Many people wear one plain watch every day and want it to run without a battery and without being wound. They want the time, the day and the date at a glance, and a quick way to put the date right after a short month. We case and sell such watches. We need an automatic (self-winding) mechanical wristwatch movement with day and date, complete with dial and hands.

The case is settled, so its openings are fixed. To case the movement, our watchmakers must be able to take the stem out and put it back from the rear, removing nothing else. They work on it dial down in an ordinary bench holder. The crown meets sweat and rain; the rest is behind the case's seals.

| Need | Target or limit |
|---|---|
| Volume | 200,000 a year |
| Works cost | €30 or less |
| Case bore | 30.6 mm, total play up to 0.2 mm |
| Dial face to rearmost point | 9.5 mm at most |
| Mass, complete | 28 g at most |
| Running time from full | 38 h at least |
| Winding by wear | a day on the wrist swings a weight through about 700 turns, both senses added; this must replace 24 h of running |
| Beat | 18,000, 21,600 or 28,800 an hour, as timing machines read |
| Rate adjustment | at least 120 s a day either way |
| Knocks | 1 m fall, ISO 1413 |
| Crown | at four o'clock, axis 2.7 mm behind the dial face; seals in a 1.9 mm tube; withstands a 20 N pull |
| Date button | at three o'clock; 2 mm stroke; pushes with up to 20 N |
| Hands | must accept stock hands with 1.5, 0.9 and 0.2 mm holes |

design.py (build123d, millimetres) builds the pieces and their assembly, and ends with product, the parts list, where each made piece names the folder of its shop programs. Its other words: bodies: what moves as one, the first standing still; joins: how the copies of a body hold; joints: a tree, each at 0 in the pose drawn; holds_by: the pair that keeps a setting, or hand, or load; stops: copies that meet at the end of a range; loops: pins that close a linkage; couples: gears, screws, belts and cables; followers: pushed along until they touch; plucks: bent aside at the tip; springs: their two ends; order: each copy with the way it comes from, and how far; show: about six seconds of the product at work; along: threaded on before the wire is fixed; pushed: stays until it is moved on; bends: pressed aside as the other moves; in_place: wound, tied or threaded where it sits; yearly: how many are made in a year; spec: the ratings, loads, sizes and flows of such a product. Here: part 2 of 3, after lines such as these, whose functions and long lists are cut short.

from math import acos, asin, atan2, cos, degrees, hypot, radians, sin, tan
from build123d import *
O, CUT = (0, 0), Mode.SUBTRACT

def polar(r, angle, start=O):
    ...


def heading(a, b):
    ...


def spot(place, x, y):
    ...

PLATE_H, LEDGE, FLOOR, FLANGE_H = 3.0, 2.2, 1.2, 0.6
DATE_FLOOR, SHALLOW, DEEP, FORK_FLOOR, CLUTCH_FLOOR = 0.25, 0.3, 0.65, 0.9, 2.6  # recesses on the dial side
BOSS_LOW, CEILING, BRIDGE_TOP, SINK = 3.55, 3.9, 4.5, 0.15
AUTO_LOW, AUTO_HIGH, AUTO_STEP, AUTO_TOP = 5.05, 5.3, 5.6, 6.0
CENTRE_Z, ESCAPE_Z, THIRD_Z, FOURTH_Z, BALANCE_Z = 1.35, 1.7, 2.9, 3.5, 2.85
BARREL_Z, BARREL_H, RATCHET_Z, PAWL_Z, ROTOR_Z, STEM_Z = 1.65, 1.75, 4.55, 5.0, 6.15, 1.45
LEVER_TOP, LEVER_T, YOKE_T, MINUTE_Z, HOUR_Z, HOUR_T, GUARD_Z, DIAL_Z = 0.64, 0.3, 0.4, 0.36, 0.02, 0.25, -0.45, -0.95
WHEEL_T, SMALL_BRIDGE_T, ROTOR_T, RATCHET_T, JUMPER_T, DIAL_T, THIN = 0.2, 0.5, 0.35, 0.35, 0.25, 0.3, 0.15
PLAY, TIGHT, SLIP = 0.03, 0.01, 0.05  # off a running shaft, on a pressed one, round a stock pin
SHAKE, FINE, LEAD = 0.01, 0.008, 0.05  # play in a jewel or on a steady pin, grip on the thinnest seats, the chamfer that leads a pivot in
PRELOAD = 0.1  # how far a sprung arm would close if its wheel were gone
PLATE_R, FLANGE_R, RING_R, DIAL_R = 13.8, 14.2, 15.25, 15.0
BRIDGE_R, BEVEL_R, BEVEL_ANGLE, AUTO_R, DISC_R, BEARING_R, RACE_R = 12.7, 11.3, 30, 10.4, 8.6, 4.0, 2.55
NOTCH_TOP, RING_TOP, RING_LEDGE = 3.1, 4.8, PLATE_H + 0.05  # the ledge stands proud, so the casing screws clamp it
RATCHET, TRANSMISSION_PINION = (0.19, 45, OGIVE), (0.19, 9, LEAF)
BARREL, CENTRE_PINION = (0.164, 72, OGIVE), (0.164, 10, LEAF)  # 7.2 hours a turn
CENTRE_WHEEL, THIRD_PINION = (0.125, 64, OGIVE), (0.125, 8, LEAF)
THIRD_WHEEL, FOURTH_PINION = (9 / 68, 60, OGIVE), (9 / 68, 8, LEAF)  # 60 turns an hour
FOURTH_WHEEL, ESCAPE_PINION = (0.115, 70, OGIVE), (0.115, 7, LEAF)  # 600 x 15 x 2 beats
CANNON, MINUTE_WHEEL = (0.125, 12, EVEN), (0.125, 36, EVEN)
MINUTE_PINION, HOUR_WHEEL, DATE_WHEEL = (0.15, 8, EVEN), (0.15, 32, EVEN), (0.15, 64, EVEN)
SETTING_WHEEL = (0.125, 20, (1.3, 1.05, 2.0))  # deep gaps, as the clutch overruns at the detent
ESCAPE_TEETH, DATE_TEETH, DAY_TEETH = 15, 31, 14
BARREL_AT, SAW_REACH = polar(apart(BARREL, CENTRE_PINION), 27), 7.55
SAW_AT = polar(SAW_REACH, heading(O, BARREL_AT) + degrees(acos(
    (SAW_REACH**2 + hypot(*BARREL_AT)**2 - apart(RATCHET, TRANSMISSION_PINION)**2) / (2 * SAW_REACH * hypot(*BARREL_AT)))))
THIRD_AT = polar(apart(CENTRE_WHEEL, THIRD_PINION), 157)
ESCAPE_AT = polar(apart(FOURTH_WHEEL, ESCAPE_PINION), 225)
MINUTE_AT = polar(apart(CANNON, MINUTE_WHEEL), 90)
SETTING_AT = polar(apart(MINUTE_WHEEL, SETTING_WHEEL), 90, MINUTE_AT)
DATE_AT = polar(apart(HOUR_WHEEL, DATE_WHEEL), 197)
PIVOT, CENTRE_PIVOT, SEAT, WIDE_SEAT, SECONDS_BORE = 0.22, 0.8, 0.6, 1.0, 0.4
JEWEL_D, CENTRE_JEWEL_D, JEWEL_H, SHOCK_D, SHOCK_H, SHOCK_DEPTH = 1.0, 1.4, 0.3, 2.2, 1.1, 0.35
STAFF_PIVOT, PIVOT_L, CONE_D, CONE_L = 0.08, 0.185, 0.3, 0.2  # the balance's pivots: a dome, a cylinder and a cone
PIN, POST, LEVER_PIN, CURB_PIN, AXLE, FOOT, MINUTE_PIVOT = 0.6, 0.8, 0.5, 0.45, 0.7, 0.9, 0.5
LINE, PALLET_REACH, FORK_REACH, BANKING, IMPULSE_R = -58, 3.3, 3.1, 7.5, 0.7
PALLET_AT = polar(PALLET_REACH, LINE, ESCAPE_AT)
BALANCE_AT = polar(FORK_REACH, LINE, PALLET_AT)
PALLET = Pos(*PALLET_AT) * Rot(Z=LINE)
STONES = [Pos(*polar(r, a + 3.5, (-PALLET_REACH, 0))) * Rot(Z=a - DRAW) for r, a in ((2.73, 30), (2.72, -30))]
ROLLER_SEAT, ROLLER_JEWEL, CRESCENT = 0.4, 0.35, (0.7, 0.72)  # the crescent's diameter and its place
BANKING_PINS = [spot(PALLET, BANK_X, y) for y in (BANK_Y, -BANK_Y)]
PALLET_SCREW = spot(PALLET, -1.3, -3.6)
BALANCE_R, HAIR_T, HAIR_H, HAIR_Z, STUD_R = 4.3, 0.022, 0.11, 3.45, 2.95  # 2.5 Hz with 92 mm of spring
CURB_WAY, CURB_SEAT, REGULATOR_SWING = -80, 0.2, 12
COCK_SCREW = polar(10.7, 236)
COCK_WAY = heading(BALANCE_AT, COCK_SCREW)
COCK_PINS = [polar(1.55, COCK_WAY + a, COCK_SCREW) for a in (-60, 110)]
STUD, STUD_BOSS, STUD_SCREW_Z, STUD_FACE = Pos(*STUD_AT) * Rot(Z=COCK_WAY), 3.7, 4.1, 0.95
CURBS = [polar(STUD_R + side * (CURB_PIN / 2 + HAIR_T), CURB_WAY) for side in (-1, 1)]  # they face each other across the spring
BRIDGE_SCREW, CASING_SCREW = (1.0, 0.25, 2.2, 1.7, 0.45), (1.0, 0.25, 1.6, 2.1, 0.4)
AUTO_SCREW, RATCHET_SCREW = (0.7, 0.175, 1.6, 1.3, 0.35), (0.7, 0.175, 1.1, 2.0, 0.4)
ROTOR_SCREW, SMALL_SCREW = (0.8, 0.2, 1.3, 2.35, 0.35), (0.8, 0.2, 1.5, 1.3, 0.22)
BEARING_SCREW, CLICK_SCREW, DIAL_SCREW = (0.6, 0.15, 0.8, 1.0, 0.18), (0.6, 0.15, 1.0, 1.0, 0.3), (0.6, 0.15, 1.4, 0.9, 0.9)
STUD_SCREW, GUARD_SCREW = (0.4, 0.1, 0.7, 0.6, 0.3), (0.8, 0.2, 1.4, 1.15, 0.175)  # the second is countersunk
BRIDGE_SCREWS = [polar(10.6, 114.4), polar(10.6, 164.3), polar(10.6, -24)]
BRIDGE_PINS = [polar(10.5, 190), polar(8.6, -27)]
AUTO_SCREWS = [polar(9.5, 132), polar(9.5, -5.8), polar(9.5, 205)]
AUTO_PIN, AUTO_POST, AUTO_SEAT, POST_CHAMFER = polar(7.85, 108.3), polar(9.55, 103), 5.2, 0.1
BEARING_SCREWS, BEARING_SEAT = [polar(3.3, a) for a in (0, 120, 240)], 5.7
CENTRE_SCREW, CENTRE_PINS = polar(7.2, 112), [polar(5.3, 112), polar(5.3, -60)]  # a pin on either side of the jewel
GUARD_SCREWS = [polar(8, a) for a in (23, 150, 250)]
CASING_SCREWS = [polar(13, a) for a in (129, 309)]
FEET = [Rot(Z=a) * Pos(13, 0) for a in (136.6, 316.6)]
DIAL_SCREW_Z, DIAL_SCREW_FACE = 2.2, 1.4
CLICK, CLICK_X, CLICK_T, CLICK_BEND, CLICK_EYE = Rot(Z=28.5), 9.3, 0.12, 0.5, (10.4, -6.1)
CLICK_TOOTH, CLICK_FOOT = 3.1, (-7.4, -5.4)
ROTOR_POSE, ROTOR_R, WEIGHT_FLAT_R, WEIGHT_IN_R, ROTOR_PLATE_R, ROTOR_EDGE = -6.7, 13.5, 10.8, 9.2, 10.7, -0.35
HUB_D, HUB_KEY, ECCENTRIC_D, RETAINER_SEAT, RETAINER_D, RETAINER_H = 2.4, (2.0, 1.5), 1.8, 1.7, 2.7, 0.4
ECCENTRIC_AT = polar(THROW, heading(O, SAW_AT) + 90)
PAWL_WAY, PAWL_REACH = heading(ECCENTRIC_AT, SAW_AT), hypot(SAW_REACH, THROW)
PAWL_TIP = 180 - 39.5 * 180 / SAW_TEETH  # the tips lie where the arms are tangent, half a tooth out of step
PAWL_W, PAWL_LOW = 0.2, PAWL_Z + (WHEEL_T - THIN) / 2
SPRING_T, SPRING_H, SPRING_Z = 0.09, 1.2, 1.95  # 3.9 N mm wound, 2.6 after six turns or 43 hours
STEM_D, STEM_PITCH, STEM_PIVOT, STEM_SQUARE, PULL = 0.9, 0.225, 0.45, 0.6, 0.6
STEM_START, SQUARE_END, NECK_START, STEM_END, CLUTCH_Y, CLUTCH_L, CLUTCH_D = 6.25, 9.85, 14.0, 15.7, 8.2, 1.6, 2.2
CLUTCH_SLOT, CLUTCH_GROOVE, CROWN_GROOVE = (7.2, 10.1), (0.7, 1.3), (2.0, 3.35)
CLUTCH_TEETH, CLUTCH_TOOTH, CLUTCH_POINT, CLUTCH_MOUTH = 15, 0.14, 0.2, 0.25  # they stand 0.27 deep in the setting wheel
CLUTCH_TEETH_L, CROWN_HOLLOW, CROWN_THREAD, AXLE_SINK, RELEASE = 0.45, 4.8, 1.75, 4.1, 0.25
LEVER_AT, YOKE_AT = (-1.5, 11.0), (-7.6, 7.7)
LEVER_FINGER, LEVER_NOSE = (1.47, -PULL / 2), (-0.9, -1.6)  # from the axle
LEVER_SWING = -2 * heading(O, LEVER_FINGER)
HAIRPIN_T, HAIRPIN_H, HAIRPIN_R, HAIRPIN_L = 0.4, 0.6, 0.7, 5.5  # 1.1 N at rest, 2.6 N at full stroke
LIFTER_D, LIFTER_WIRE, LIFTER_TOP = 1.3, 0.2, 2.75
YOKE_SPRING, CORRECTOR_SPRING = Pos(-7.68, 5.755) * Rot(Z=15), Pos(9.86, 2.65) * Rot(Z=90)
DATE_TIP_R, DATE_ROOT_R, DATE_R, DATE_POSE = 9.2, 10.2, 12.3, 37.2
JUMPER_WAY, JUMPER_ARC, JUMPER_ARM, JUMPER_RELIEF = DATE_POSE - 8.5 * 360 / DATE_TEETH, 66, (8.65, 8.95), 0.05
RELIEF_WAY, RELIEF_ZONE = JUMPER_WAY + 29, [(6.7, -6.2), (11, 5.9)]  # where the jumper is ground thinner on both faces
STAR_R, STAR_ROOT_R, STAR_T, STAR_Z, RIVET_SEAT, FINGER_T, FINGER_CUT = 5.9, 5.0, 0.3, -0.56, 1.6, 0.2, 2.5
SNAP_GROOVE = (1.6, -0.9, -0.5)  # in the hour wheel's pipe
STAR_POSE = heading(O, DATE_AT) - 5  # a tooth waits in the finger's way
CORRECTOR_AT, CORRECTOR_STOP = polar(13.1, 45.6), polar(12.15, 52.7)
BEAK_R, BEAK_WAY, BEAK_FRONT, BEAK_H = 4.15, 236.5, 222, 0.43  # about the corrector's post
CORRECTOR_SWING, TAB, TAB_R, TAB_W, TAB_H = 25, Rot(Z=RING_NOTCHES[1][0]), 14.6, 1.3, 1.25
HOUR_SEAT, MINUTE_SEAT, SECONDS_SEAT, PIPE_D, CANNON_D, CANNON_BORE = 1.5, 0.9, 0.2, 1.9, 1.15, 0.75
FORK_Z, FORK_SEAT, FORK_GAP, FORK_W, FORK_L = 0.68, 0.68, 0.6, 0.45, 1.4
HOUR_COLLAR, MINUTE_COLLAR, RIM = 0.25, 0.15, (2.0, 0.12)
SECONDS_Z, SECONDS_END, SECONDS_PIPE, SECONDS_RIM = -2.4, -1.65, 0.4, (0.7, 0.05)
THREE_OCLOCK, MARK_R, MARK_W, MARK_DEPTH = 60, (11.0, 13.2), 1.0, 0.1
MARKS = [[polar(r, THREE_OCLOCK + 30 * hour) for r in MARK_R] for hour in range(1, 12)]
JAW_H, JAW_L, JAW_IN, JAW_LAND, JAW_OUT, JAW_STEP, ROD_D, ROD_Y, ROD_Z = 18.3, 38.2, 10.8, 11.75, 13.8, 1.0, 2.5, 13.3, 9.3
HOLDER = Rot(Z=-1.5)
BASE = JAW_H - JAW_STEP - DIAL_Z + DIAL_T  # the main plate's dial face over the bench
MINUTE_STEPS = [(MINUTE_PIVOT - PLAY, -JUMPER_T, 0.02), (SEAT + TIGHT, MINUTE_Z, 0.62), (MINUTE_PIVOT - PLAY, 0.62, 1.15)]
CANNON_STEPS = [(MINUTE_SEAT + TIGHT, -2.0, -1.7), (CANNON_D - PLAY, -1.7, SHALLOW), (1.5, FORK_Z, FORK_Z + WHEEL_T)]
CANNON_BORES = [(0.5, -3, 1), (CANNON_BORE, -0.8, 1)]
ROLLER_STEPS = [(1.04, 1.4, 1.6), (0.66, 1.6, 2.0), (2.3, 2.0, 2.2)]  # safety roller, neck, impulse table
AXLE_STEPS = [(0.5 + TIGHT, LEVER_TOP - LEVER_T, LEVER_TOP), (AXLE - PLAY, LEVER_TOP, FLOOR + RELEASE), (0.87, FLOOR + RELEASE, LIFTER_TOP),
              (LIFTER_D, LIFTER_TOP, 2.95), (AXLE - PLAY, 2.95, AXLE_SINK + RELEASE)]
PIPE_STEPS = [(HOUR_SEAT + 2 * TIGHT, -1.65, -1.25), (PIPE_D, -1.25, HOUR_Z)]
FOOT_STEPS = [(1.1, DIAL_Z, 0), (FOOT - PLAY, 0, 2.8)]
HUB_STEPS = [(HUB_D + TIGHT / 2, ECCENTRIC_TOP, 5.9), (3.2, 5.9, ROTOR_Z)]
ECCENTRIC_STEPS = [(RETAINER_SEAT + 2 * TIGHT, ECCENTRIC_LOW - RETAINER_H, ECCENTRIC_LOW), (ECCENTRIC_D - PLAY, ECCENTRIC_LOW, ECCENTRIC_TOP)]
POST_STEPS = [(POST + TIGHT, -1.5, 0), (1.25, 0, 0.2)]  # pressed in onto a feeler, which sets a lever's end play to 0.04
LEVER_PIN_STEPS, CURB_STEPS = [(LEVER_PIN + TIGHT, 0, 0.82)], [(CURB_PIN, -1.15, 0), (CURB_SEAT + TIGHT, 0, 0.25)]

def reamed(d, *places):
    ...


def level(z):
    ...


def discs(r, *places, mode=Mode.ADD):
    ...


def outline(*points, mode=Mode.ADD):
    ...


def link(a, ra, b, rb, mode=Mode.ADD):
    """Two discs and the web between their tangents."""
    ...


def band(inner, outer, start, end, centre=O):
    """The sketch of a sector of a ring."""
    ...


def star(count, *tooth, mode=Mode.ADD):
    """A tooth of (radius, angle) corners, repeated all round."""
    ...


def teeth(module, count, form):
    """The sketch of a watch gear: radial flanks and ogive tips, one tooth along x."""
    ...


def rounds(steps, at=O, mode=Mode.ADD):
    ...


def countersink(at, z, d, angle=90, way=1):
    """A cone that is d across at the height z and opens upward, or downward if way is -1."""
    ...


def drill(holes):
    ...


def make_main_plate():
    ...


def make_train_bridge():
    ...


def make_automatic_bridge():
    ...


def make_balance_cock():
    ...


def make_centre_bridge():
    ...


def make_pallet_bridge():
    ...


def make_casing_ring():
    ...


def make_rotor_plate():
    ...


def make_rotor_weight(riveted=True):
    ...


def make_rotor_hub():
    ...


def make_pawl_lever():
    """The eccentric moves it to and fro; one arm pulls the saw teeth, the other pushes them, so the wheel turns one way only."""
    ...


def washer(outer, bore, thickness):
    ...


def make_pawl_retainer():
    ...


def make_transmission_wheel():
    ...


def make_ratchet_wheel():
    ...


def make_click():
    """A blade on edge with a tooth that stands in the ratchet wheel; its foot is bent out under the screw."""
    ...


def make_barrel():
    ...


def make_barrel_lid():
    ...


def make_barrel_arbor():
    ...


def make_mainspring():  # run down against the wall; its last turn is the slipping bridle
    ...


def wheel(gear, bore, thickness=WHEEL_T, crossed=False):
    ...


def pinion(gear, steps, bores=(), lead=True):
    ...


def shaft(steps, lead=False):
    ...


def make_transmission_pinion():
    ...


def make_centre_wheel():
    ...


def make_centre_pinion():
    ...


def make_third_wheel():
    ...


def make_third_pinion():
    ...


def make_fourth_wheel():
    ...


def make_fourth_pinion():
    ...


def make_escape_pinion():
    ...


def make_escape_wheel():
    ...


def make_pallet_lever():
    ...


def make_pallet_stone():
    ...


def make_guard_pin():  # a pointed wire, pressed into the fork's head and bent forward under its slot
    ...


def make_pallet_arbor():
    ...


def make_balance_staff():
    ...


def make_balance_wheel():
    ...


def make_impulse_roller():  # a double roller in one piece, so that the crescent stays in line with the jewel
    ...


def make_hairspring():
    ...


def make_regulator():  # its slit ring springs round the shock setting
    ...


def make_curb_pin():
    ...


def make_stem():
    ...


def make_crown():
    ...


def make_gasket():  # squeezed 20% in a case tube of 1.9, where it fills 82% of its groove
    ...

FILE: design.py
def make_clutch():
    flank = [(0.015, 0), (CLUTCH_TOOTH / 2, CLUTCH_POINT), (CLUTCH_TOOTH / 2, CLUTCH_TEETH_L)]
    with BuildPart() as clutch:
        with BuildSketch(Plane.YZ.offset(0.7), mode=Mode.PRIVATE) as tooth:  # tapered, to find its way into the setting wheel
            outline(*flank, *[(-x, y) for x, y in flank[::-1]])
        for k in range(CLUTCH_TEETH):
            extrude(Rot(Z=90 + k * 360 / CLUTCH_TEETH) * tooth.sketch, 0.5)
        rounds([(CLUTCH_D, 0, CLUTCH_TEETH_L)], mode=Mode.INTERSECT)
        rounds([(1.5, 0, CLUTCH_GROOVE[1]), (CLUTCH_D, CLUTCH_TEETH_L, CLUTCH_GROOVE[0]), (CLUTCH_D, CLUTCH_GROOVE[1], CLUTCH_L)])
        Box(STEM_SQUARE + PLAY, STEM_SQUARE + PLAY, 4, mode=CUT)
        countersink(O, CLUTCH_L, STEM_SQUARE + 2 * CLUTCH_MOUTH)
    return clutch.part


def make_setting_lever():
    with BuildPart() as lever:
        with BuildSketch():
            link(O, 0.7, LEVER_FINGER, 0.62)
            link((-0.35, 0), 0.35, LEVER_NOSE, 0.25)
            discs(LEVER_PIN / 2, O, LEVER_FINGER, mode=CUT)
        extrude(amount=LEVER_T)
    return lever.part

def make_yoke():  # the lever's nose climbs its ramp and drops behind the peak: 3 to 4 N at the crown
    end = (-YOKE_AT[0], CLUTCH_Y + sum(CLUTCH_GROOVE) / 2 - YOKE_AT[1])
    with BuildPart() as yoke:
        with BuildSketch():
            Circle(0.8)
            outline((0, -0.5), (5.9, 0.5), (6.65, 1.26), (end[0], 1.26), (end[0], 1.69), (6.75, 1.69), (6.3, 1.6),
                    (5.85, 1.55), (5.59, 1.76), (5.5, 1.73), (5.27, 1.3), (0, 0.5))
            discs(0.28, end)
            Circle((POST + SLIP) / 2, mode=CUT)
        extrude(amount=YOKE_T)
    return yoke.part


def make_hairpin_spring():
    with BuildPart() as spring:
        with BuildLine():
            Line((HAIRPIN_L, HAIRPIN_R), (0, HAIRPIN_R))
            CenterArc(O, HAIRPIN_R, 90, 180)
            Line((0, -HAIRPIN_R), (HAIRPIN_L, -HAIRPIN_R))
        with BuildSketch(Plane.YZ.offset(HAIRPIN_L)):
            with Locations((HAIRPIN_R, 0)):
                Rectangle(HAIRPIN_T, HAIRPIN_H)
        sweep()
    return spring.part


def make_lever_axle():  # pressed down until its shoulder meets the plate, it draws the lever's pin out of the stem
    return shaft(AXLE_STEPS)


def make_lever_spring():  # lifts the axle with 1.6 to 2.7 N
    return washer(LIFTER_D, LIFTER_D - 2 * LIFTER_WIRE, LIFTER_TOP - FLOOR)


def make_lever_pin():
    return shaft(LEVER_PIN_STEPS)


def make_post():
    with BuildPart() as post:
        rounds(POST_STEPS)
        chamfer(post.edges().sort_by(Axis.Z)[-1], POST_CHAMFER)
    return post.part

def make_setting_wheel():
    return wheel(SETTING_WHEEL, POST, DEEP - SLIP)


def make_cannon_pinion():  # runs on the centre arbor; its two dogs stand between the friction spring's arms
    with BuildPart() as cannon:
        add(pinion(CANNON, CANNON_STEPS, CANNON_BORES, lead=False))
        with BuildSketch(level(FORK_Z)):
            Circle(1)
            Rectangle(3, FORK_GAP, mode=CUT)
        extrude(amount=WHEEL_T, mode=CUT)
    return cannon.part


def make_friction_spring():
    """Grips the centre arbor with 2 N: it carries the hands and the calendar (0.05 N mm) and slips at 0.2 N mm when they are set."""
    with BuildPart() as fork:
        with BuildSketch():
            link((-FORK_L, 0), FORK_GAP / 2 + FORK_W, (0.3, 0), FORK_GAP / 2 + FORK_W)
            link((-FORK_L, 0), FORK_GAP / 2, (2, 0), FORK_GAP / 2, CUT)
            Circle(FORK_SEAT / 2, mode=CUT)
        extrude(amount=WHEEL_T)
    return fork.part


def make_minute_wheel():
    return wheel(MINUTE_WHEEL, SEAT)


def make_minute_pinion():
    return pinion(MINUTE_PINION, MINUTE_STEPS)


def make_hour_wheel():
    with BuildPart() as hour:
        with BuildSketch(level(HOUR_Z)):
            add(teeth(*HOUR_WHEEL))
        extrude(amount=HOUR_T)
        rounds(PIPE_STEPS)
        rounds([(PIPE_D, *SNAP_GROOVE[1:])], mode=CUT)
        rounds([SNAP_GROOVE])
        rounds([(CANNON_D, -2, 1)], mode=CUT)
    return hour.part


# Calendar, dial and hands
def make_date_wheel():
    return wheel(DATE_WHEEL, RIVET_SEAT)


def make_calendar_finger(riveted=True):  # the rim of its hub is spread over the date wheel
    d, bore, top = RIVET_SEAT + TIGHT, POST + SLIP, HOUR_Z + WHEEL_T
    rim_d, rim_h = RIM if riveted else (d, RIM[1] * (RIM[0]**2 - bore**2) / (d**2 - bore**2))
    with BuildPart() as finger:
        rounds([(d, HOUR_Z, top), (rim_d, top, top + rim_h)])
        with BuildSketch(level(HOUR_Z)):
            link(O, 1.1, (2.15, 0), 0.2)  # steps the date ring
            link(O, 1.1, (-1.75, 0), 0.25)
        extrude(amount=-FINGER_T)
        rounds([(0.5, -0.48, 0)], (-1.75, 0))  # steps the day star
        drill(reamed(bore, O))
    return finger.part


def make_date_ring():
    with BuildPart() as ring:
        with BuildSketch():
            Circle(DATE_R)
            star(DATE_TEETH, (DATE_ROOT_R, -2), (DATE_TIP_R, -0.5), (DATE_TIP_R, 0.5), (DATE_ROOT_R, 2), mode=CUT)
        extrude(amount=WHEEL_T)
    return ring.part


def make_jumper_plate():
    """Covers the motion work and guides the date ring. Its sprung arm stands between two teeth, which draw it away from its root as they pass."""
    (inner, outer), root, (low, high) = JUMPER_ARM, JUMPER_WAY + JUMPER_ARC, RELIEF_ZONE
    head = [(inner, -7), (outer + 2 * PRELOAD, -7), (9.9 + 2 * PRELOAD, 1.6), (outer + 2 * PRELOAD, 7.4), (inner, 7.4)]
    with BuildPart() as plate:
        with BuildSketch() as cover:
            Circle(DATE_TIP_R - 0.04)
            add(band(7.4, 10, JUMPER_WAY - 11, root), mode=CUT)
            discs(FINGER_CUT, DATE_AT, mode=CUT)
            link(polar(BEAK_R + 0.4, BEAK_WAY - 18, CORRECTOR_AT), 0.9, polar(BEAK_R + 0.4, BEAK_WAY + 16, CORRECTOR_AT), 0.9, CUT)
            fillet([v for v in cover.vertices() if hypot(v.X, v.Y) > outer and abs(heading(O, (v.X, v.Y)) - root) > 1 and v.Y], 0.2)  # the teeth run onto the rim here
            add(band(inner, outer, JUMPER_WAY, root + 4))
            outline(*[polar(r, JUMPER_WAY + a) for r, a in head])
            discs(PIPE_D / 2 + 0.1, O, mode=CUT)
            discs(MINUTE_PIVOT / 2, MINUTE_AT, mode=CUT)
            discs((GUARD_SCREW[0] + SLIP) / 2, *GUARD_SCREWS, mode=CUT)
        extrude(amount=JUMPER_T)
        with BuildSketch(level(0), level(JUMPER_T - JUMPER_RELIEF)):  # the arm runs free between main plate and guard
            with Locations(Rot(Z=RELIEF_WAY) * Pos(*low)):
                Rectangle(high[0] - low[0], high[1] - low[1], align=Align.MIN)
        extrude(amount=JUMPER_RELIEF, mode=CUT)
    return plate.part


def make_date_guard():
    """Holds the date ring down; its sprung arm stands between two teeth of the day star."""
    rest = STAR_POSE - 3.5 * 360 / DAY_TEETH
    with BuildPart() as guard:
        with BuildSketch():
            Circle(DATE_ROOT_R)
            Circle(STAR_R + 0.2, mode=CUT)
            add(band(6, 7.25, rest - 85, rest + 19), mode=CUT)
            add(band(6.3, 6.56, rest - 90, rest))
            outline(polar(6.45, rest - 14), polar(5.95 - PRELOAD, rest - 14), polar(5.45 - PRELOAD, rest), polar(5.95 - PRELOAD, rest + 14), polar(6.45, rest + 14), polar(6.56, rest))
            discs(FINGER_CUT, DATE_AT, mode=CUT)
            discs((GUARD_SCREW[0] + SLIP) / 2, *GUARD_SCREWS, mode=CUT)
        extrude(amount=WHEEL_T)
        for at in GUARD_SCREWS:  # the heads lie flush, clear of the day disc
            countersink(at, 0, GUARD_SCREW[3], way=-1)
    return guard.part


def make_day_star():
    with BuildPart() as day:
        with BuildSketch():
            star(DAY_TEETH, (STAR_ROOT_R, -8), (STAR_R, -1), (STAR_R, 1), (STAR_ROOT_R, 8))
            Circle((PIPE_D + SLIP) / 2, mode=CUT)
        extrude(amount=STAR_T)
    return day.part


def make_day_disc():  # soldered to its star on a mandrel through both bores
    return washer(19, PIPE_D + SLIP, THIN)


def make_snap_ring():  # an E-ring, pushed into the groove from the side; it keeps the day disc's face off the dial
    r = SNAP_GROOVE[0] / 2
    with BuildPart() as ring:
        with BuildSketch():
            Circle(1.8)
            Circle(r, mode=CUT)
            outline((0.45, r - 0.15), (2, 1.1), (2, -1.1), (0.45, 0.15 - r), mode=CUT)
            for start in (80, 200):
                add(band(r / 2, 1.5, start, start + 80), mode=CUT)
        extrude(amount=THIN)
    return ring.part


def make_date_corrector():
    """Its beak enters a gap and pushes the date ring past the jumper's crest; the next tooth waits on the beak's round back until it has left."""
    reach, way = hypot(CORRECTOR_STOP[0] - CORRECTOR_AT[0], CORRECTOR_STOP[1] - CORRECTOR_AT[1]), heading(CORRECTOR_AT, CORRECTOR_STOP)
    apex, heel = polar(BEAK_R, BEAK_WAY, CORRECTOR_AT), BEAK_WAY - CORRECTOR_SWING
    with BuildPart() as lever:
        with BuildSketch(level(-BEAK_H)) as beak:
            outline(apex, polar(0.9, BEAK_FRONT, apex), polar(BEAK_R + 0.5, heel, CORRECTOR_AT), polar(BEAK_R - 0.3, heel, CORRECTOR_AT))
            discs(BEAK_R, CORRECTOR_AT, mode=CUT)
            fillet(beak.vertices(), 0.05)
        extrude(amount=BEAK_H + YOKE_T)
        with BuildSketch():
            link(CORRECTOR_AT, 0.72, polar(BEAK_R, BEAK_WAY - 10, CORRECTOR_AT), 0.55)
            link(CORRECTOR_AT, 0.72, polar(reach, way - 10, CORRECTOR_AT), 1.15)
            outline(spot(TAB, 12.2, -TAB_W / 2), spot(TAB, TAB_R, -TAB_W / 2), spot(TAB, TAB_R, TAB_W / 2), spot(TAB, 12.2, TAB_W / 2))
            link(polar(reach, way - 10, CORRECTOR_AT), 0.9, spot(TAB, 12.5, 0), 0.8)
            link(CORRECTOR_STOP, POST / 2 + 0.02, polar(reach, way - CORRECTOR_SWING, CORRECTOR_AT), POST / 2 + 0.02, CUT)  # the slot's ends stop it
            discs((POST + SLIP) / 2, CORRECTOR_AT, mode=CUT)
        extrude(amount=YOKE_T)
        with Locations(TAB * Pos(TAB_R - YOKE_T / 2, 0, TAB_H / 2)):  # the tab that the case button presses
            Box(YOKE_T, TAB_W, TAB_H)
    return lever.part


def make_dial():
    with BuildPart() as dial:
        with BuildSketch():
            Circle(DIAL_R)
            Circle(PIPE_D / 2 + 0.1, mode=CUT)
            with Locations(Rot(Z=THREE_OCLOCK) * Pos(9.1, 0)):
                RectangleRounded(6, 2.0, 0.3, mode=CUT)  # day and date window
        extrude(amount=DIAL_T)
        with BuildSketch():
            for inner, outer in MARKS:
                link(inner, MARK_W / 2, outer, MARK_W / 2)
        extrude(amount=MARK_DEPTH, mode=CUT)
    return dial.part


def make_dial_foot():
    return shaft(FOOT_STEPS)


def hand(seat, length, width, collar=0):
    with BuildPart() as pointer:
        with BuildSketch():
            Circle(seat / 2 + 0.45)
            link((-1.5, 0), width / 2, (length, 0), 0.12)
        extrude(amount=THIN)
        rounds([(seat + THIN, 0, THIN + collar)])
        drill(reamed(seat, O))
    return pointer.part


def make_hour_hand():
    return hand(HOUR_SEAT, 7.5, 1.1, HOUR_COLLAR)


def make_minute_hand():
    return hand(MINUTE_SEAT, 10.3, 0.9, MINUTE_COLLAR)


def make_seconds_hand():
    return hand(SECONDS_PIPE, 10.5, 0.4)


def seconds_pipe_steps(riveted=True):
    d, shoulder = SECONDS_PIPE + TIGHT, SECONDS_Z + THIN
    rim_d, rim_h = SECONDS_RIM if riveted else (d, SECONDS_RIM[1] * (SECONDS_RIM[0]**2 - SECONDS_SEAT**2) / (d**2 - SECONDS_SEAT**2))
    return [(rim_d, SECONDS_Z - rim_h, SECONDS_Z), (d, SECONDS_Z, shoulder), (0.7, shoulder, shoulder + 0.1), (d, shoulder + 0.1, SECONDS_END)]


def make_seconds_pipe(riveted=True):  # riveted into the hand, which its flange holds square; it is pressed home against the arbor's shoulder
    with BuildPart() as pipe:
        rounds(seconds_pipe_steps(riveted))
        rounds([(SECONDS_SEAT, -3, 0)], mode=CUT)
    return pipe.part


# Bought parts
def make_screw(d, pitch, length, head_d, head_h):
    with BuildPart() as screw:
        rounds([(d, -length, 0), (head_d, 0, head_h)])
        chamfer(screw.edges().sort_by(Axis.Z)[-1], 0.06)
        with Locations((0, 0, head_h)):
            Box(head_d, 0.13 * head_d, 1.2 * min(head_h, 0.4), mode=CUT)
    return screw.part


def make_countersunk_screw(d, pitch, length, head_d, head_h):
    with BuildPart() as screw:
        with BuildSketch(Plane.XZ):
            outline((0, 0.02), (head_d / 2, 0.02), (head_d / 2, 0), (d / 2, -head_h), (d / 2, -length), (0, -length))
        revolve(axis=Axis.Z)
        Box(2 * head_d, 0.13 * head_d, 1.6 * head_h, mode=CUT)
    return screw.part


def make_jewel(d, pivot):
    with BuildPart() as jewel:
        rounds([(d, 0, JEWEL_H)])
        with Locations((0, 0, JEWEL_H + 0.4)):
            Sphere(0.5, mode=CUT)  # the oil cup
        drill(reamed(pivot + SHAKE, O))
    return jewel.part


def make_shock_setting(rim):  # the upper one's rim keeps the regulator
    neck = BRIDGE_TOP + WHEEL_T + 0.02 - CEILING
    with BuildPart() as setting:
        rounds([(SHOCK_D, 0, neck), (rim, neck, SHOCK_H)])
        rounds([(STAFF_PIVOT + SHAKE, 0, SHOCK_DEPTH), (1.4, SHOCK_H - 0.1, SHOCK_H)], mode=CUT)
        countersink(O, 0, 0.4, 75, -1)
    return setting.part


def make_outer_race():
    with BuildPart() as race:
        rounds([(2 * RACE_R, 5.35, BEARING_SEAT), (2 * BEARING_R, BEARING_SEAT, AUTO_TOP)])
        rounds([(3.9, 5, 6), (4.4, 5.45, 5.65), (2 * RACE_R, 5.8, AUTO_TOP)], mode=CUT)
        for at in BEARING_SCREWS:
            rounds([(0.65, 5, 6), (1.1, AUTO_TOP - 0.16, AUTO_TOP)], at, CUT)
    return race.part


def make_inner_race():
    with BuildPart() as race:
        rounds([(3.8, 5.35, 5.82), (4.37, 5.465, 5.635), (2 * RACE_R - 0.1, 5.82, AUTO_TOP)])
        rounds([(HUB_D, 5, 6), (4.2, HUB_STEPS[1][1], AUTO_TOP)], mode=CUT)
        with Locations((*polar(1.87, 88), HUB_STEPS[1][1] - 0.05)):
            Sphere(0.2, 0, align=None)  # the top of a ball
    return race.part


def make_dowel(d):
    with BuildPart() as dowel:
        rounds([(d, 0, 2)])
        chamfer(dowel.edges().filter_by(GeomType.CIRCLE), d / 12)
    return dowel.part


def make_holder_jaw():
    with BuildPart() as jaw:
        with Locations(((JAW_IN + JAW_OUT) / 2, 0, JAW_H / 2)):
            Box(JAW_OUT - JAW_IN, JAW_L, JAW_H)
        chamfer(jaw.faces().sort_by(Axis.X)[-1].edges(), 0.4)
        with BuildSketch(level(JAW_H)):
            Rectangle(2 * JAW_LAND, 2 * JAW_L)
            Circle(RING_R)
        extrude(amount=-JAW_STEP, mode=CUT)
        with BuildSketch(Plane.YZ):
            discs(ROD_D / 2, (-ROD_Y, ROD_Z), (ROD_Y, ROD_Z))
            discs(2, (0, ROD_Z))
        extrude(amount=JAW_OUT, mode=CUT)
    return jaw.part


def make_holder_rod():
    with BuildPart() as rod:
        rounds([(ROD_D, -JAW_OUT, 23)])
        chamfer(rod.edges().filter_by(GeomType.CIRCLE), 0.25)
    return rod.part


def make_holder_screw():
    count, rows, rise, start = 32, 20, 0.55, -25.3

    def knurl(i, j):  # peaks in staggered rows, with the crossings of the grooves between them
        return (*polar(4.05 if (i + j) % 2 and 0 < j < rows else 3.85, i % (2 * count) * 180 / count), start + j * rise)

    squares = [[(i, j), (i + 1, j), (i + 1, j + 1), (i, j + 1)] for i in range(2 * count) for j in range(rows)]
    facets = [(s + s)[k:k + 3] for s in squares for k in (sum(s[0]) % 2, sum(s[0]) % 2 + 2)] + [[(i, j) for i in range(2 * count)] for j in (0, rows)]
    with BuildPart() as screw:
        with BuildSketch(Plane.XZ):
            crests = [p for k in range(11) for p in ((2, 14.2 + 0.7 * k), (1.6, 14.5 + 0.7 * k), (2, 14.8 + 0.7 * k))]
            outline((0, -25.8), (3.3, -25.8), (3.8, start), (3.8, -JAW_OUT), (2, -JAW_OUT), *crests, (1.6, 22.1), (0, 22.1))
        revolve(axis=Axis.Z)
        add(Solid(Shell([Face(Wire.make_polygon([knurl(*corner) for corner in facet])) for facet in facets])), clean=False)
    return screw.part


def put(at=O, z=0, angle=0):
    return Pos(*at, BASE + z) * Rot(Z=angle)


def mesh(gear, at, angle, mate, mate_at):
    """The angle at which mate's teeth stand in the gaps of gear."""
    way = heading(at, mate_at)
    return way + 180 - (0.5 - (way - angle) * gear[1] / 360) * 360 / mate[1]


RATCHET_POSE = heading(BARREL_AT, spot(CLICK, CLICK_X, CLICK_TOOTH)) + 180 / RATCHET[1]
SETTING_POSE = 90 + 180 / SETTING_WHEEL[1]
MINUTE_POSE = mesh(SETTING_WHEEL, SETTING_AT, SETTING_POSE, MINUTE_WHEEL, MINUTE_AT)
CANNON_POSE = mesh(MINUTE_WHEEL, MINUTE_AT, MINUTE_POSE, CANNON, O)
HOUR_POSE = mesh(MINUTE_PINION, MINUTE_AT, 0, HOUR_WHEEL, O)
ESCAPE_POSE = LINE + 30.7
STEM, FLIP, ALONG = put(z=STEM_Z) * Rot(X=-90), Rot(X=180), HOLDER * Pos(0, 0, ROD_Z) * Rot(Y=90)

if __name__ == "__main__":
    jewel, centre_jewel = make_jewel(JEWEL_D, PIVOT), make_jewel(CENTRE_JEWEL_D, CENTRE_PIVOT)
    pin, dowel, post, hairpin = make_dowel(PIN), make_dowel(POST), make_post(), make_hairpin_spring()
    assembly = Compound(children=[
        put() * make_main_plate(),  # Main plate-1
        put() * make_train_bridge(),  # Train bridge-1
        put() * make_automatic_bridge(),  # Automatic bridge-1
        put() * make_balance_cock(),  # Balance cock-1
        put(z=LEDGE) * make_centre_bridge(),  # Centre bridge-1
        put(z=LEDGE) * make_pallet_bridge(),  # Pallet bridge-1
        put() * make_casing_ring(),  # Casing ring-1
        put(O, ROTOR_Z, ROTOR_POSE) * make_rotor_plate(),  # Rotor plate-1
        put(O, 0, ROTOR_POSE) * make_rotor_weight(),  # Rotor weight-1
        put() * make_rotor_hub(),  # Rotor hub-1
        put() * make_outer_race(),  # Outer race-1
        put() * make_inner_race(),  # Inner race-1
        put(ECCENTRIC_AT, PAWL_LOW, PAWL_WAY) * make_pawl_lever(),  # Pawl lever-1
        put(ECCENTRIC_AT, ECCENTRIC_STEPS[0][1]) * make_pawl_retainer(),  # Pawl retainer-1
        put(SAW_AT, PAWL_Z, PAWL_WAY + PAWL_TIP) * make_transmission_wheel(),  # Transmission wheel-1
        put(SAW_AT, 0, mesh(RATCHET, BARREL_AT, RATCHET_POSE, TRANSMISSION_PINION, SAW_AT)) * make_transmission_pinion(),  # Transmission pinion-1
        put(BARREL_AT, RATCHET_Z, RATCHET_POSE) * make_ratchet_wheel(),  # Ratchet wheel-1
        put(z=PLATE_H) * CLICK * make_click(),  # Click-1
        put(BARREL_AT, BARREL_Z) * make_barrel(),  # Barrel-1
        put(BARREL_AT, BARREL_Z + BARREL_H - WHEEL_T) * make_barrel_lid(),  # Barrel lid-1
        put(BARREL_AT, 0, RATCHET_POSE) * make_barrel_arbor(),  # Barrel arbor-1
        put(BARREL_AT, SPRING_Z, RATCHET_POSE) * make_mainspring(),  # Mainspring-1

        put(O, 0, mesh(BARREL, BARREL_AT, 0, CENTRE_PINION, O)) * make_centre_pinion(),  # Centre pinion-1
        put(O, CENTRE_Z) * make_centre_wheel(),  # Centre wheel-1
        put(THIRD_AT, 0, mesh(CENTRE_WHEEL, O, 0, THIRD_PINION, THIRD_AT)) * make_third_pinion(),  # Third pinion-1
        put(THIRD_AT, THIRD_Z) * make_third_wheel(),  # Third wheel-1
        put(O, 0, mesh(THIRD_WHEEL, THIRD_AT, 0, FOURTH_PINION, O)) * make_fourth_pinion(),  # Fourth pinion-1
        put(O, FOURTH_Z) * make_fourth_wheel(),  # Fourth wheel-1
        put(ESCAPE_AT, 0, mesh(FOURTH_WHEEL, O, 0, ESCAPE_PINION, ESCAPE_AT)) * make_escape_pinion(),  # Escape pinion-1
        put(ESCAPE_AT, ESCAPE_Z + 0.025, ESCAPE_POSE) * make_escape_wheel(),  # Escape wheel-1
        put(PALLET_AT) * make_pallet_arbor(),  # Pallet arbor-1
        put(z=ESCAPE_Z) * PALLET * make_pallet_lever(),  # Pallet lever-1
        *[put(z=ESCAPE_Z - 0.05) * PALLET * stone * make_pallet_stone() for stone in STONES],  # Pallet stone
        put(z=ESCAPE_Z) * PALLET * make_guard_pin(),  # Guard pin-1
        put(BALANCE_AT) * make_balance_staff(),  # Balance staff-1
        put(BALANCE_AT, BALANCE_Z) * make_balance_wheel(),  # Balance wheel-1
        put(BALANCE_AT, 0, LINE) * make_impulse_roller(),  # Impulse roller-1
        put(polar(-IMPULSE_R, LINE, BALANCE_AT)) * shaft([(ROLLER_JEWEL + TIGHT, 1.65, ROLLER_STEPS[2][2])]),  # Impulse jewel-1
        put(BALANCE_AT, HAIR_Z, COCK_WAY) * make_hairspring(),  # Hairspring-1
        put(BALANCE_AT, BRIDGE_TOP, COCK_WAY) * make_regulator(),  # Regulator-1
        *[put(BALANCE_AT, BRIDGE_TOP, COCK_WAY) * Pos(*at) * make_curb_pin() for at in CURBS],  # Curb pin
        put(BALANCE_AT, FLOOR) * FLIP * make_shock_setting(SHOCK_D),  # Lower shock setting-1
        put(BALANCE_AT, CEILING) * make_shock_setting(2.9),  # Upper shock setting-1
        *[put(at, FLOOR) * FLIP * jewel for at in (THIRD_AT, ESCAPE_AT, PALLET_AT)],  # Jewel
        *[put(at, CEILING) * jewel for at in (O, THIRD_AT, ESCAPE_AT)],  # Jewel
        put(SAW_AT, BRIDGE_TOP - SINK) * FLIP * jewel,  # Jewel-7
        put(SAW_AT, AUTO_TOP - JEWEL_H) * jewel,  # Jewel-8
        put(PALLET_AT, LEDGE) * jewel,  # Jewel-9
        *[place * centre_jewel for place in (put(O, FLOOR) * FLIP, put(O, LEDGE))],  # Centre jewel
        *[put(at, LEDGE + SMALL_BRIDGE_T - 2) * pin for at in BANKING_PINS + CENTRE_PINS],  # Steady pin
        *[put(at, PLATE_H - 1) * pin for at in BRIDGE_PINS + COCK_PINS],  # Steady pin
        put(AUTO_PIN, AUTO_TOP - 2.05) * pin,  # Steady pin-9
        *[put(DATE_AT, -0.25) * dowel, put(CORRECTOR_STOP, LEDGE - 2) * dowel],  # Dowel
        *[put(at, LEVER_TOP - YOKE_T - PLAY) * FLIP * post for at in (YOKE_AT, CORRECTOR_AT)],  # Post
        put(AUTO_POST, AUTO_STEP) * post,  # Post-3
        STEM * make_stem(),  # Stem-1
        STEM * Pos(Z=NECK_START) * make_crown(),  # Crown-1
        STEM * Pos(Z=NECK_START) * make_gasket(),  # Gasket-1
        STEM * Pos(Z=CLUTCH_Y) * make_clutch(),  # Clutch-1
        put(LEVER_AT, LEVER_TOP - LEVER_T) * make_setting_lever(),  # Setting lever-1
        put(LEVER_AT) * make_lever_axle(),  # Lever axle-1
        put(LEVER_AT, FLOOR) * make_lever_spring(),  # Lever spring-1
        put(LEVER_AT, LEVER_TOP - LEVER_T) * Pos(*LEVER_FINGER) * make_lever_pin(),  # Lever pin-1
        put(YOKE_AT, LEVER_TOP - YOKE_T) * make_yoke(),  # Yoke-1
        *[put(z=DEEP - HAIRPIN_H / 2) * place * hairpin for place in (YOKE_SPRING, CORRECTOR_SPRING)],  # Hairpin spring
        put(SETTING_AT, PLAY, SETTING_POSE) * make_setting_wheel(),  # Setting wheel-1
        put(O, 0, CANNON_POSE) * make_cannon_pinion(),  # Cannon pinion-1
        put(O, FORK_Z, CANNON_POSE) * make_friction_spring(),  # Friction spring-1
        put(MINUTE_AT, MINUTE_Z, MINUTE_POSE) * make_minute_wheel(),  # Minute wheel-1
        put(MINUTE_AT) * make_minute_pinion(),  # Minute pinion-1
        put(O, 0, HOUR_POSE) * make_hour_wheel(),  # Hour wheel-1
        put(DATE_AT, HOUR_Z, mesh(HOUR_WHEEL, O, HOUR_POSE, DATE_WHEEL, DATE_AT)) * make_date_wheel(),  # Date wheel-1
        put(DATE_AT, 0, heading(O, DATE_AT) + 90) * make_calendar_finger(),  # Calendar finger-1
        put(O, -0.225, DATE_POSE) * make_date_ring(),  # Date ring-1
        put(z=-JUMPER_T) * make_jumper_plate(),  # Jumper plate-1
        put(z=GUARD_Z) * make_date_guard(),  # Date guard-1
        put(O, STAR_Z, STAR_POSE) * make_day_star(),  # Day star-1
        put(O, STAR_Z - THIN) * make_day_disc(),  # Day disc-1
        put(O, SNAP_GROOVE[1]) * make_snap_ring(),  # Snap ring-1
        put(z=LEVER_TOP - YOKE_T) * make_date_corrector(),  # Date corrector-1
        put(z=DIAL_Z - DIAL_T) * make_dial(),  # Dial-1
        *[put() * foot * make_dial_foot() for foot in FEET],  # Dial foot
        put(O, -1.65, THREE_OCLOCK + 90) * make_hour_hand(),  # Hour hand-1
        put(O, -2.0, THREE_OCLOCK - 90) * make_minute_hand(),  # Minute hand-1
        put(O, SECONDS_Z, THREE_OCLOCK + 210) * make_seconds_hand(),  # Seconds hand-1
        put() * make_seconds_pipe(),  # Seconds pipe-1
        *[put(at, CEILING, -40) * make_screw(*BRIDGE_SCREW) for at in BRIDGE_SCREWS + [COCK_SCREW]],  # Bridge screw
        *[put(at, RING_LEDGE, 5) * make_screw(*CASING_SCREW) for at in CASING_SCREWS],  # Casing screw
        *[put(at, AUTO_SEAT, a) * make_screw(*AUTO_SCREW) for at, a in zip(AUTO_SCREWS, (-8, 55, 0))],  # Automatic screw
        *[put(at, AUTO_TOP - 0.16, a) * make_screw(*BEARING_SCREW) for at, a in zip(BEARING_SCREWS, (-40, 42, 0))],  # Bearing screw
        put(BARREL_AT, RATCHET_Z + RATCHET_T, 51) * make_screw(*RATCHET_SCREW),  # Ratchet screw-1
        put(O, ROTOR_Z + ROTOR_T, 47) * make_screw(*ROTOR_SCREW),  # Rotor screw-1
        put(spot(CLICK, *CLICK_EYE), PLATE_H + CLICK_T) * make_screw(*CLICK_SCREW),  # Click screw-1
        *[put(at, LEDGE + SMALL_BRIDGE_T) * make_screw(*SMALL_SCREW) for at in (CENTRE_SCREW, PALLET_SCREW)],  # Small screw
        *[put(at, GUARD_Z) * FLIP * make_countersunk_screw(*GUARD_SCREW) for at in GUARD_SCREWS],  # Guard screw
        put(z=STUD_SCREW_Z) * STUD * Pos(0, PIN / 2 + STUD_SCREW[2]) * Rot(X=-90) * make_screw(*STUD_SCREW),  # Stud screw-1
        *[put(z=DIAL_SCREW_Z) * foot * Pos(0, (FOOT - PLAY) / 2 + DIAL_SCREW[2]) * Rot(X=-90) * make_screw(*DIAL_SCREW) for foot in FEET],  # Dial screw
        *[HOLDER * Rot(Z=a) * make_holder_jaw() for a in (0, 180)],  # Holder jaw
        *[ALONG * Pos(0, y) * make_holder_rod() for y in (-ROD_Y, ROD_Y)],  # Holder rod
        ALONG * make_holder_screw(),  # Holder screw-1
    ])

BRASS, STRIP, STAINLESS, SHAFT = "brass C260", "spring steel", "stainless steel 420", "hardened shaft steel"
DARK, PLATED = "blackened steel", "#8e9096 nickel"
RUBY = "#8c1a5a plastic"  # polished synthetic ruby
UP, DOWN = [0, 0, 1], [0, 0, -1]


def made(material, finish, names, **more):
    return {name: {"folder": name.lower().replace(" ", "_"), "material": material, "finish": finish, **more} for name in names.split(", ")}


def bought(name, material, finish, **more):
    return {"bought": name, "material": material, "finish": finish, **more}


def thread(male, d, pitch, start, end):
    return {"male": male, "d": d, "pitch": pitch, "from": [0, 0, start], "to": [0, 0, end]}


def watch_screw(size, finish=DARK, kind="slotted"):
    start = -size[4] if kind == "countersunk" else 0
    return bought(f"{kind} watch screw M{size[0]:g} x {size[2]:g}", "steel", finish, threads=[thread(True, size[0], size[1], start, -size[2])])


def copies(name, *numbers):
    return [f"{name}-{k}" for k in numbers]


def ones(names):
    return [name + "-1" for name in names.split(", ")]


def point(at, z):
    return [*at, BASE + z]


def hinge(name, at, z, on="frame", **more):
    return {"name": name, "type": "hinge", "on": on, "moves": name, "at": point(at, z), "axis": UP, **more}


def geared(follower, gear, driver, mate, names):
    return {"follows": follower, "drive": driver, "ratio": -mate[1] / gear[1], "between": ones(names)}


def fit(way, *steps):
    """Each step is a copy, a group or a list of copies, put in from the given side."""
    return [{"put": step if isinstance(step, list) else [step if step[0] == "@" or step[-1].isdigit() else step + "-1"], "from": way, "travel": 12} for step in steps]


def group(name, first, *steps):
    return [{"group": name, "steps": [{"put": [first + "-1"]}, *[step for several in steps for step in several]]}]


PRESSED = {
    "Main plate-1": copies("Jewel", 1, 2, 3) + copies("Steady pin", *range(1, 9)) + copies("Dowel", 1, 2) + copies("Post", 1, 2) + ones("Centre jewel, Lower shock setting"),
    "Train bridge-1": copies("Jewel", 4, 5, 6, 7), "Automatic bridge-1": ["Jewel-8", "Steady pin-9", "Post-3"], "Pallet bridge-1": ["Jewel-9"],
    "Centre bridge-1": ["Centre jewel-2"], "Balance cock-1": ["Upper shock setting-1"], "Regulator-1": copies("Curb pin", 1, 2),
    "Rotor hub-1": ones("Inner race, Pawl retainer"), "Transmission pinion-1": ones("Transmission wheel"), "Barrel-1": ones("Barrel lid"),
    "Centre pinion-1": ones("Centre wheel"), "Third pinion-1": ones("Third wheel"), "Fourth pinion-1": ones("Fourth wheel, Seconds pipe"),
    "Escape pinion-1": ones("Escape wheel"), "Pallet arbor-1": ones("Pallet lever"), "Impulse roller-1": ones("Impulse jewel"), "Pallet lever-1": copies("Pallet stone", 1, 2) + ones("Guard pin"),
    "Balance staff-1": ones("Balance wheel, Impulse roller"), "Setting lever-1": ones("Lever axle, Lever pin"),
    "Cannon pinion-1": ones("Minute hand"), "Minute pinion-1": ones("Minute wheel"), "Hour wheel-1": ones("Hour hand")}
HOLDER_NAME, BEARING_NAME = "bench movement holder, 38 mm", "flanged rotor ball bearing 2.4 x 8, six balls"

product = {
    "name": "Automatic day-date watch movement",
    "yearly": 200000,
    "pieces": {
        **made(BRASS, PLATED, "Main plate, Train bridge, Automatic bridge, Balance cock, Centre bridge, Pallet bridge, Barrel lid"),
        **made(BRASS, "brass", "Centre wheel, Third wheel, Fourth wheel, Minute wheel, Date wheel, Guard pin, Impulse roller, Day star, Curb pin"),
        **made(BRASS, "#8a6a44 brass", "Dial, Dial foot"),
        **made(BRASS, "white paint", "Date ring, Day disc"),
        **made(BRASS, "nickel", "Hour hand, Minute hand, Seconds hand"), **made(BRASS, "brass", "Seconds pipe", set=True),
        **made("brass C360", PLATED, "Barrel"), **made("aluminium 6061-T6", "anodised aluminium", "Casing ring"), **made("brass C360", "brass", "Pawl retainer, Hour wheel"),
        **made("nickel silver", "nickel silver", "Balance wheel"), **made("phosphor bronze", "bronze", "Setting wheel"),  # toothed rod isn't drawn in steel
        **made("stainless steel 304", "stainless steel", "Post"), **made("stainless spring steel 301", "stainless steel", "Rotor plate"),
        **made("stainless steel 316", "stainless steel", "Rotor weight, Calendar finger", set=True),
        **made("stainless steel 316", "stainless steel", "Crown", threads=[thread(False, STEM_D, STEM_PITCH, 0, CROWN_THREAD)]),
        **made(STRIP, "steel", "Transmission wheel, Ratchet wheel, Escape wheel, Pallet lever, Setting lever, Yoke"),
        **made(STRIP, "steel", "Pawl lever, Click, Regulator, Friction spring, Lever spring, Jumper plate, Date guard, Snap ring", flexible=True),
        **made(STAINLESS, "steel", "Hairpin spring", flexible=True), **made(STAINLESS, "steel", "Date corrector"),
        **made(STAINLESS, "steel", "Transmission pinion, Centre pinion, Third pinion, Fourth pinion, Escape pinion, Cannon pinion, Minute pinion, Clutch, Rotor hub, Barrel arbor"),
        **made(SHAFT, "steel", "Pallet arbor, Balance staff, Lever axle, Lever pin"),
        **made(STAINLESS, "stainless steel", "Stem", threads=[thread(True, STEM_D, STEM_PITCH, STEM_END, NECK_START)]),
        "Mainspring": bought("mainspring 1.2 x 0.09 x 390 with slipping bridle", "stainless spring steel 301", "steel", flexible=True),
        "Hairspring": bought("hairspring for 18,000 beats, with collet and stud", "stainless spring steel 301", "steel", flexible=True),
        "Outer race": bought(BEARING_NAME, "steel", DARK), "Inner race": bought(BEARING_NAME, "steel", "steel"),
        "Jewel": bought("hole jewel 1.0 x 0.23", "ruby", RUBY), "Centre jewel": bought("hole jewel 1.4 x 0.81", "ruby", RUBY),
        "Pallet stone": bought("pallet jewel 0.35", "ruby", RUBY), "Impulse jewel": bought("roller jewel 0.36", "ruby", RUBY),
        **{f"{end} shock setting": bought(f"{end.lower()} shock setting 2.2 with 0.09 hole jewel and cap jewel", "steel", "steel") for end in ("Lower", "Upper")},
        "Gasket": bought("crown gasket 1.36 x 2.04", "rubber NBR", "black rubber"),
        "Steady pin": {"bought": "ISO2338 0.6x2"}, "Dowel": {"bought": "ISO2338 0.8x2"},
        "Bridge screw": watch_screw(BRIDGE_SCREW), "Casing screw": watch_screw(CASING_SCREW), "Automatic screw": watch_screw(AUTO_SCREW),
        "Bearing screw": watch_screw(BEARING_SCREW, "steel"), "Ratchet screw": watch_screw(RATCHET_SCREW), "Rotor screw": watch_screw(ROTOR_SCREW),
        "Click screw": watch_screw(CLICK_SCREW), "Small screw": watch_screw(SMALL_SCREW, "steel"), "Dial screw": watch_screw(DIAL_SCREW, "steel"),
        "Stud screw": watch_screw(STUD_SCREW, "steel"), "Guard screw": watch_screw(GUARD_SCREW, "steel", "countersunk"),
        "Holder jaw": bought(HOLDER_NAME, "zinc", "zinc steel"), "Holder rod": bought(HOLDER_NAME, "steel", "steel"), "Holder screw": bought(HOLDER_NAME, "steel", DARK)},

    "bodies": {
        "frame": ones("Main plate"),
        "rotor": ones("Rotor plate, Rotor weight, Rotor hub, Inner race, Pawl retainer, Rotor screw"), "pawl": ones("Pawl lever"),
        "transmission": ones("Transmission wheel, Transmission pinion"), "arbor": ones("Barrel arbor, Ratchet wheel, Ratchet screw"),
        "barrel": ones("Barrel, Barrel lid, Mainspring"), "centre": ones("Centre pinion, Centre wheel, Friction spring, Cannon pinion, Minute hand"),
        "third": ones("Third pinion, Third wheel"), "fourth": ones("Fourth pinion, Fourth wheel, Seconds hand, Seconds pipe"), "escape": ones("Escape pinion, Escape wheel"),
        "pallet": ones("Pallet arbor, Pallet lever, Guard pin") + copies("Pallet stone", 1, 2),
        "balance": ones("Balance staff, Balance wheel, Impulse roller, Impulse jewel"), "regulator": ones("Regulator") + copies("Curb pin", 1, 2),
        "stem": ones("Stem, Crown, Gasket"), "clutch": ones("Clutch"), "setting lever": ones("Setting lever, Lever axle, Lever pin"), "yoke": ones("Yoke"),
        "setting": ones("Setting wheel"), "minute": ones("Minute pinion, Minute wheel"), "hour": ones("Hour wheel, Hour hand, Snap ring"),
        "calendar": ones("Calendar finger, Date wheel"), "date": ones("Date ring"), "day": ones("Day star, Day disc"), "corrector": ones("Date corrector")},
    # The pallet stones are slid to depth and fixed with shellac; the hairspring's collet springs onto the staff
    "joins": [[part, seat, "press"] for seat, parts in PRESSED.items() for part in parts]
    + [[foot, "Dial-1", "solder"] for foot in copies("Dial foot", 1, 2)]
    + [[*ones(pair), "stake"] for pair in ("Rotor weight, Rotor plate", "Calendar finger, Date wheel", "Seconds pipe, Seconds hand")]
    + [["Day disc-1", "Day star-1", "solder"], ["Crown-1", "Stem-1", "glue"]]  # locking compound on the crown's thread
    + [["Snap ring-1", "Hour wheel-1", "snap"]]
    + [["Friction spring-1", "Centre pinion-1", "clamp"]]  # slips, with the cannon pinion, when the hands are set
    + [["Dial-1", jaw, "rests"] for jaw in copies("Holder jaw", 1, 2)],  # the holder's screw also draws the jaws against the ring
    "joints": [
        hinge("rotor", O, 5.65, holds_by="load"),  # nothing holds it: its weight and the wrist swing it
        hinge("pawl", ECCENTRIC_AT, PAWL_Z + 0.1, "rotor"), hinge("transmission", SAW_AT, PAWL_Z),
        hinge("arbor", BARREL_AT, 2.5), hinge("barrel", BARREL_AT, 2.5), hinge("centre", O, 1.8), hinge("third", THIRD_AT, 2.5), hinge("fourth", O, 2.5),
        hinge("escape", ESCAPE_AT, 2.5), hinge("pallet", PALLET_AT, ESCAPE_Z, range=[-BANKING, BANKING]),
        hinge("balance", BALANCE_AT, 2.5, range=[-314, 314]),
        hinge("regulator", BALANCE_AT, BRIDGE_TOP + 0.1, range=[-REGULATOR_SWING, REGULATOR_SWING], holds_by=["Regulator-1", "Upper shock setting-1"]),
        {"name": "stem", "type": "turn-slide", "on": "frame", "moves": "stem", "at": point((0, 12), STEM_Z), "axis": [0, 1, 0], "range": [0, PULL], "holds_by": ones("Yoke, Setting lever")},
        {"name": "clutch", "type": "slide", "on": "stem", "moves": "clutch", "at": point((0, 9), STEM_Z), "axis": [0, 1, 0], "range": [-1.3, 0]},
        hinge("setting lever", LEVER_AT, 1.5, range=[0, LEVER_SWING]),  # it is also pressed down against its spring to free the stem
        hinge("yoke", YOKE_AT, 0.5, range=[-5.2, 0]), hinge("setting", SETTING_AT, 0.3), hinge("minute", MINUTE_AT, 0.5), hinge("hour", O, -0.7), hinge("calendar", DATE_AT, 0),
        hinge("date", O, -0.1, holds_by=ones("Jumper plate, Date ring")), hinge("day", O, -0.4, holds_by=ones("Date guard, Day star")),
        hinge("corrector", CORRECTOR_AT, 0.5, range=[0, CORRECTOR_SWING])],
    "stops": [{"joint": "pallet", "at": side * BANKING, "between": ["Pallet lever-1", pin]} for side, pin in ((1, "Steady pin-1"), (-1, "Steady pin-2"))]
    + [{"joint": "corrector", "at": a, "between": ["Date corrector-1", "Dowel-2"]} for a in (0, CORRECTOR_SWING)]
    + [{"joint": "regulator", "at": side * REGULATOR_SWING, "between": ones("Curb pin, Balance cock")} for side in (-1, 1)]
    + [{"joint": "stem.slide", "at": 0, "between": ones("Stem, Main plate")}, {"joint": "setting lever", "at": LEVER_SWING, "between": ones("Lever pin, Main plate")}],
    "loops": [{"between": ["pawl", "transmission"], "type": "slot", "at": point(SAW_AT, PAWL_Z + 0.1), "axis": UP, "along": [*polar(1, PAWL_WAY), 0]}],
    # The barrel drives the train and the escapement only paces it; the clutch turns the setting wheel while the crown is out
    "couples": [
        geared("arbor", RATCHET, "transmission", TRANSMISSION_PINION, "Ratchet wheel, Transmission pinion"),
        geared("fourth", FOURTH_WHEEL, "escape", ESCAPE_PINION, "Fourth wheel, Escape pinion"),
        geared("third", THIRD_WHEEL, "fourth", FOURTH_PINION, "Third wheel, Fourth pinion"),
        geared("centre", CENTRE_WHEEL, "third", THIRD_PINION, "Centre wheel, Third pinion"),
        geared("barrel", BARREL, "centre", CENTRE_PINION, "Barrel, Centre pinion"),
        geared("minute", MINUTE_WHEEL, "centre", CANNON, "Minute wheel, Cannon pinion"),
        geared("setting", SETTING_WHEEL, "minute", MINUTE_WHEEL, "Setting wheel, Minute wheel"),
        geared("hour", HOUR_WHEEL, "minute", MINUTE_PINION, "Hour wheel, Minute pinion"),
        geared("calendar", DATE_WHEEL, "hour", HOUR_WHEEL, "Date wheel, Hour wheel")],
    "followers": [
        {"joint": "pallet", "between": ones("Pallet lever, Impulse jewel"), "pushed": True},
        {"joint": "escape", "between": ["Escape wheel-1", *copies("Pallet stone", 1, 2)], "toward": -1, "runs_on": 360 / ESCAPE_TEETH},
        {"joint": "setting lever", "between": ones("Lever pin, Stem"), "pushed": True},
        {"joint": "yoke", "between": ones("Yoke, Setting lever"), "toward": 1},
        {"joint": "clutch", "between": ones("Clutch, Yoke"), "pushed": True},
        {"joint": "date", "between": ones("Date ring, Calendar finger, Date corrector"), "pushed": True},
        {"joint": "day", "between": ones("Day star, Calendar finger"), "pushed": True}],
    "plucks": [ones("Pawl lever, Transmission wheel")],  # each arm drives on one stroke and clicks back on the other
    "bends": [ones(pair) for pair in ("Click, Ratchet wheel", "Jumper plate, Date ring", "Date guard, Day star")],
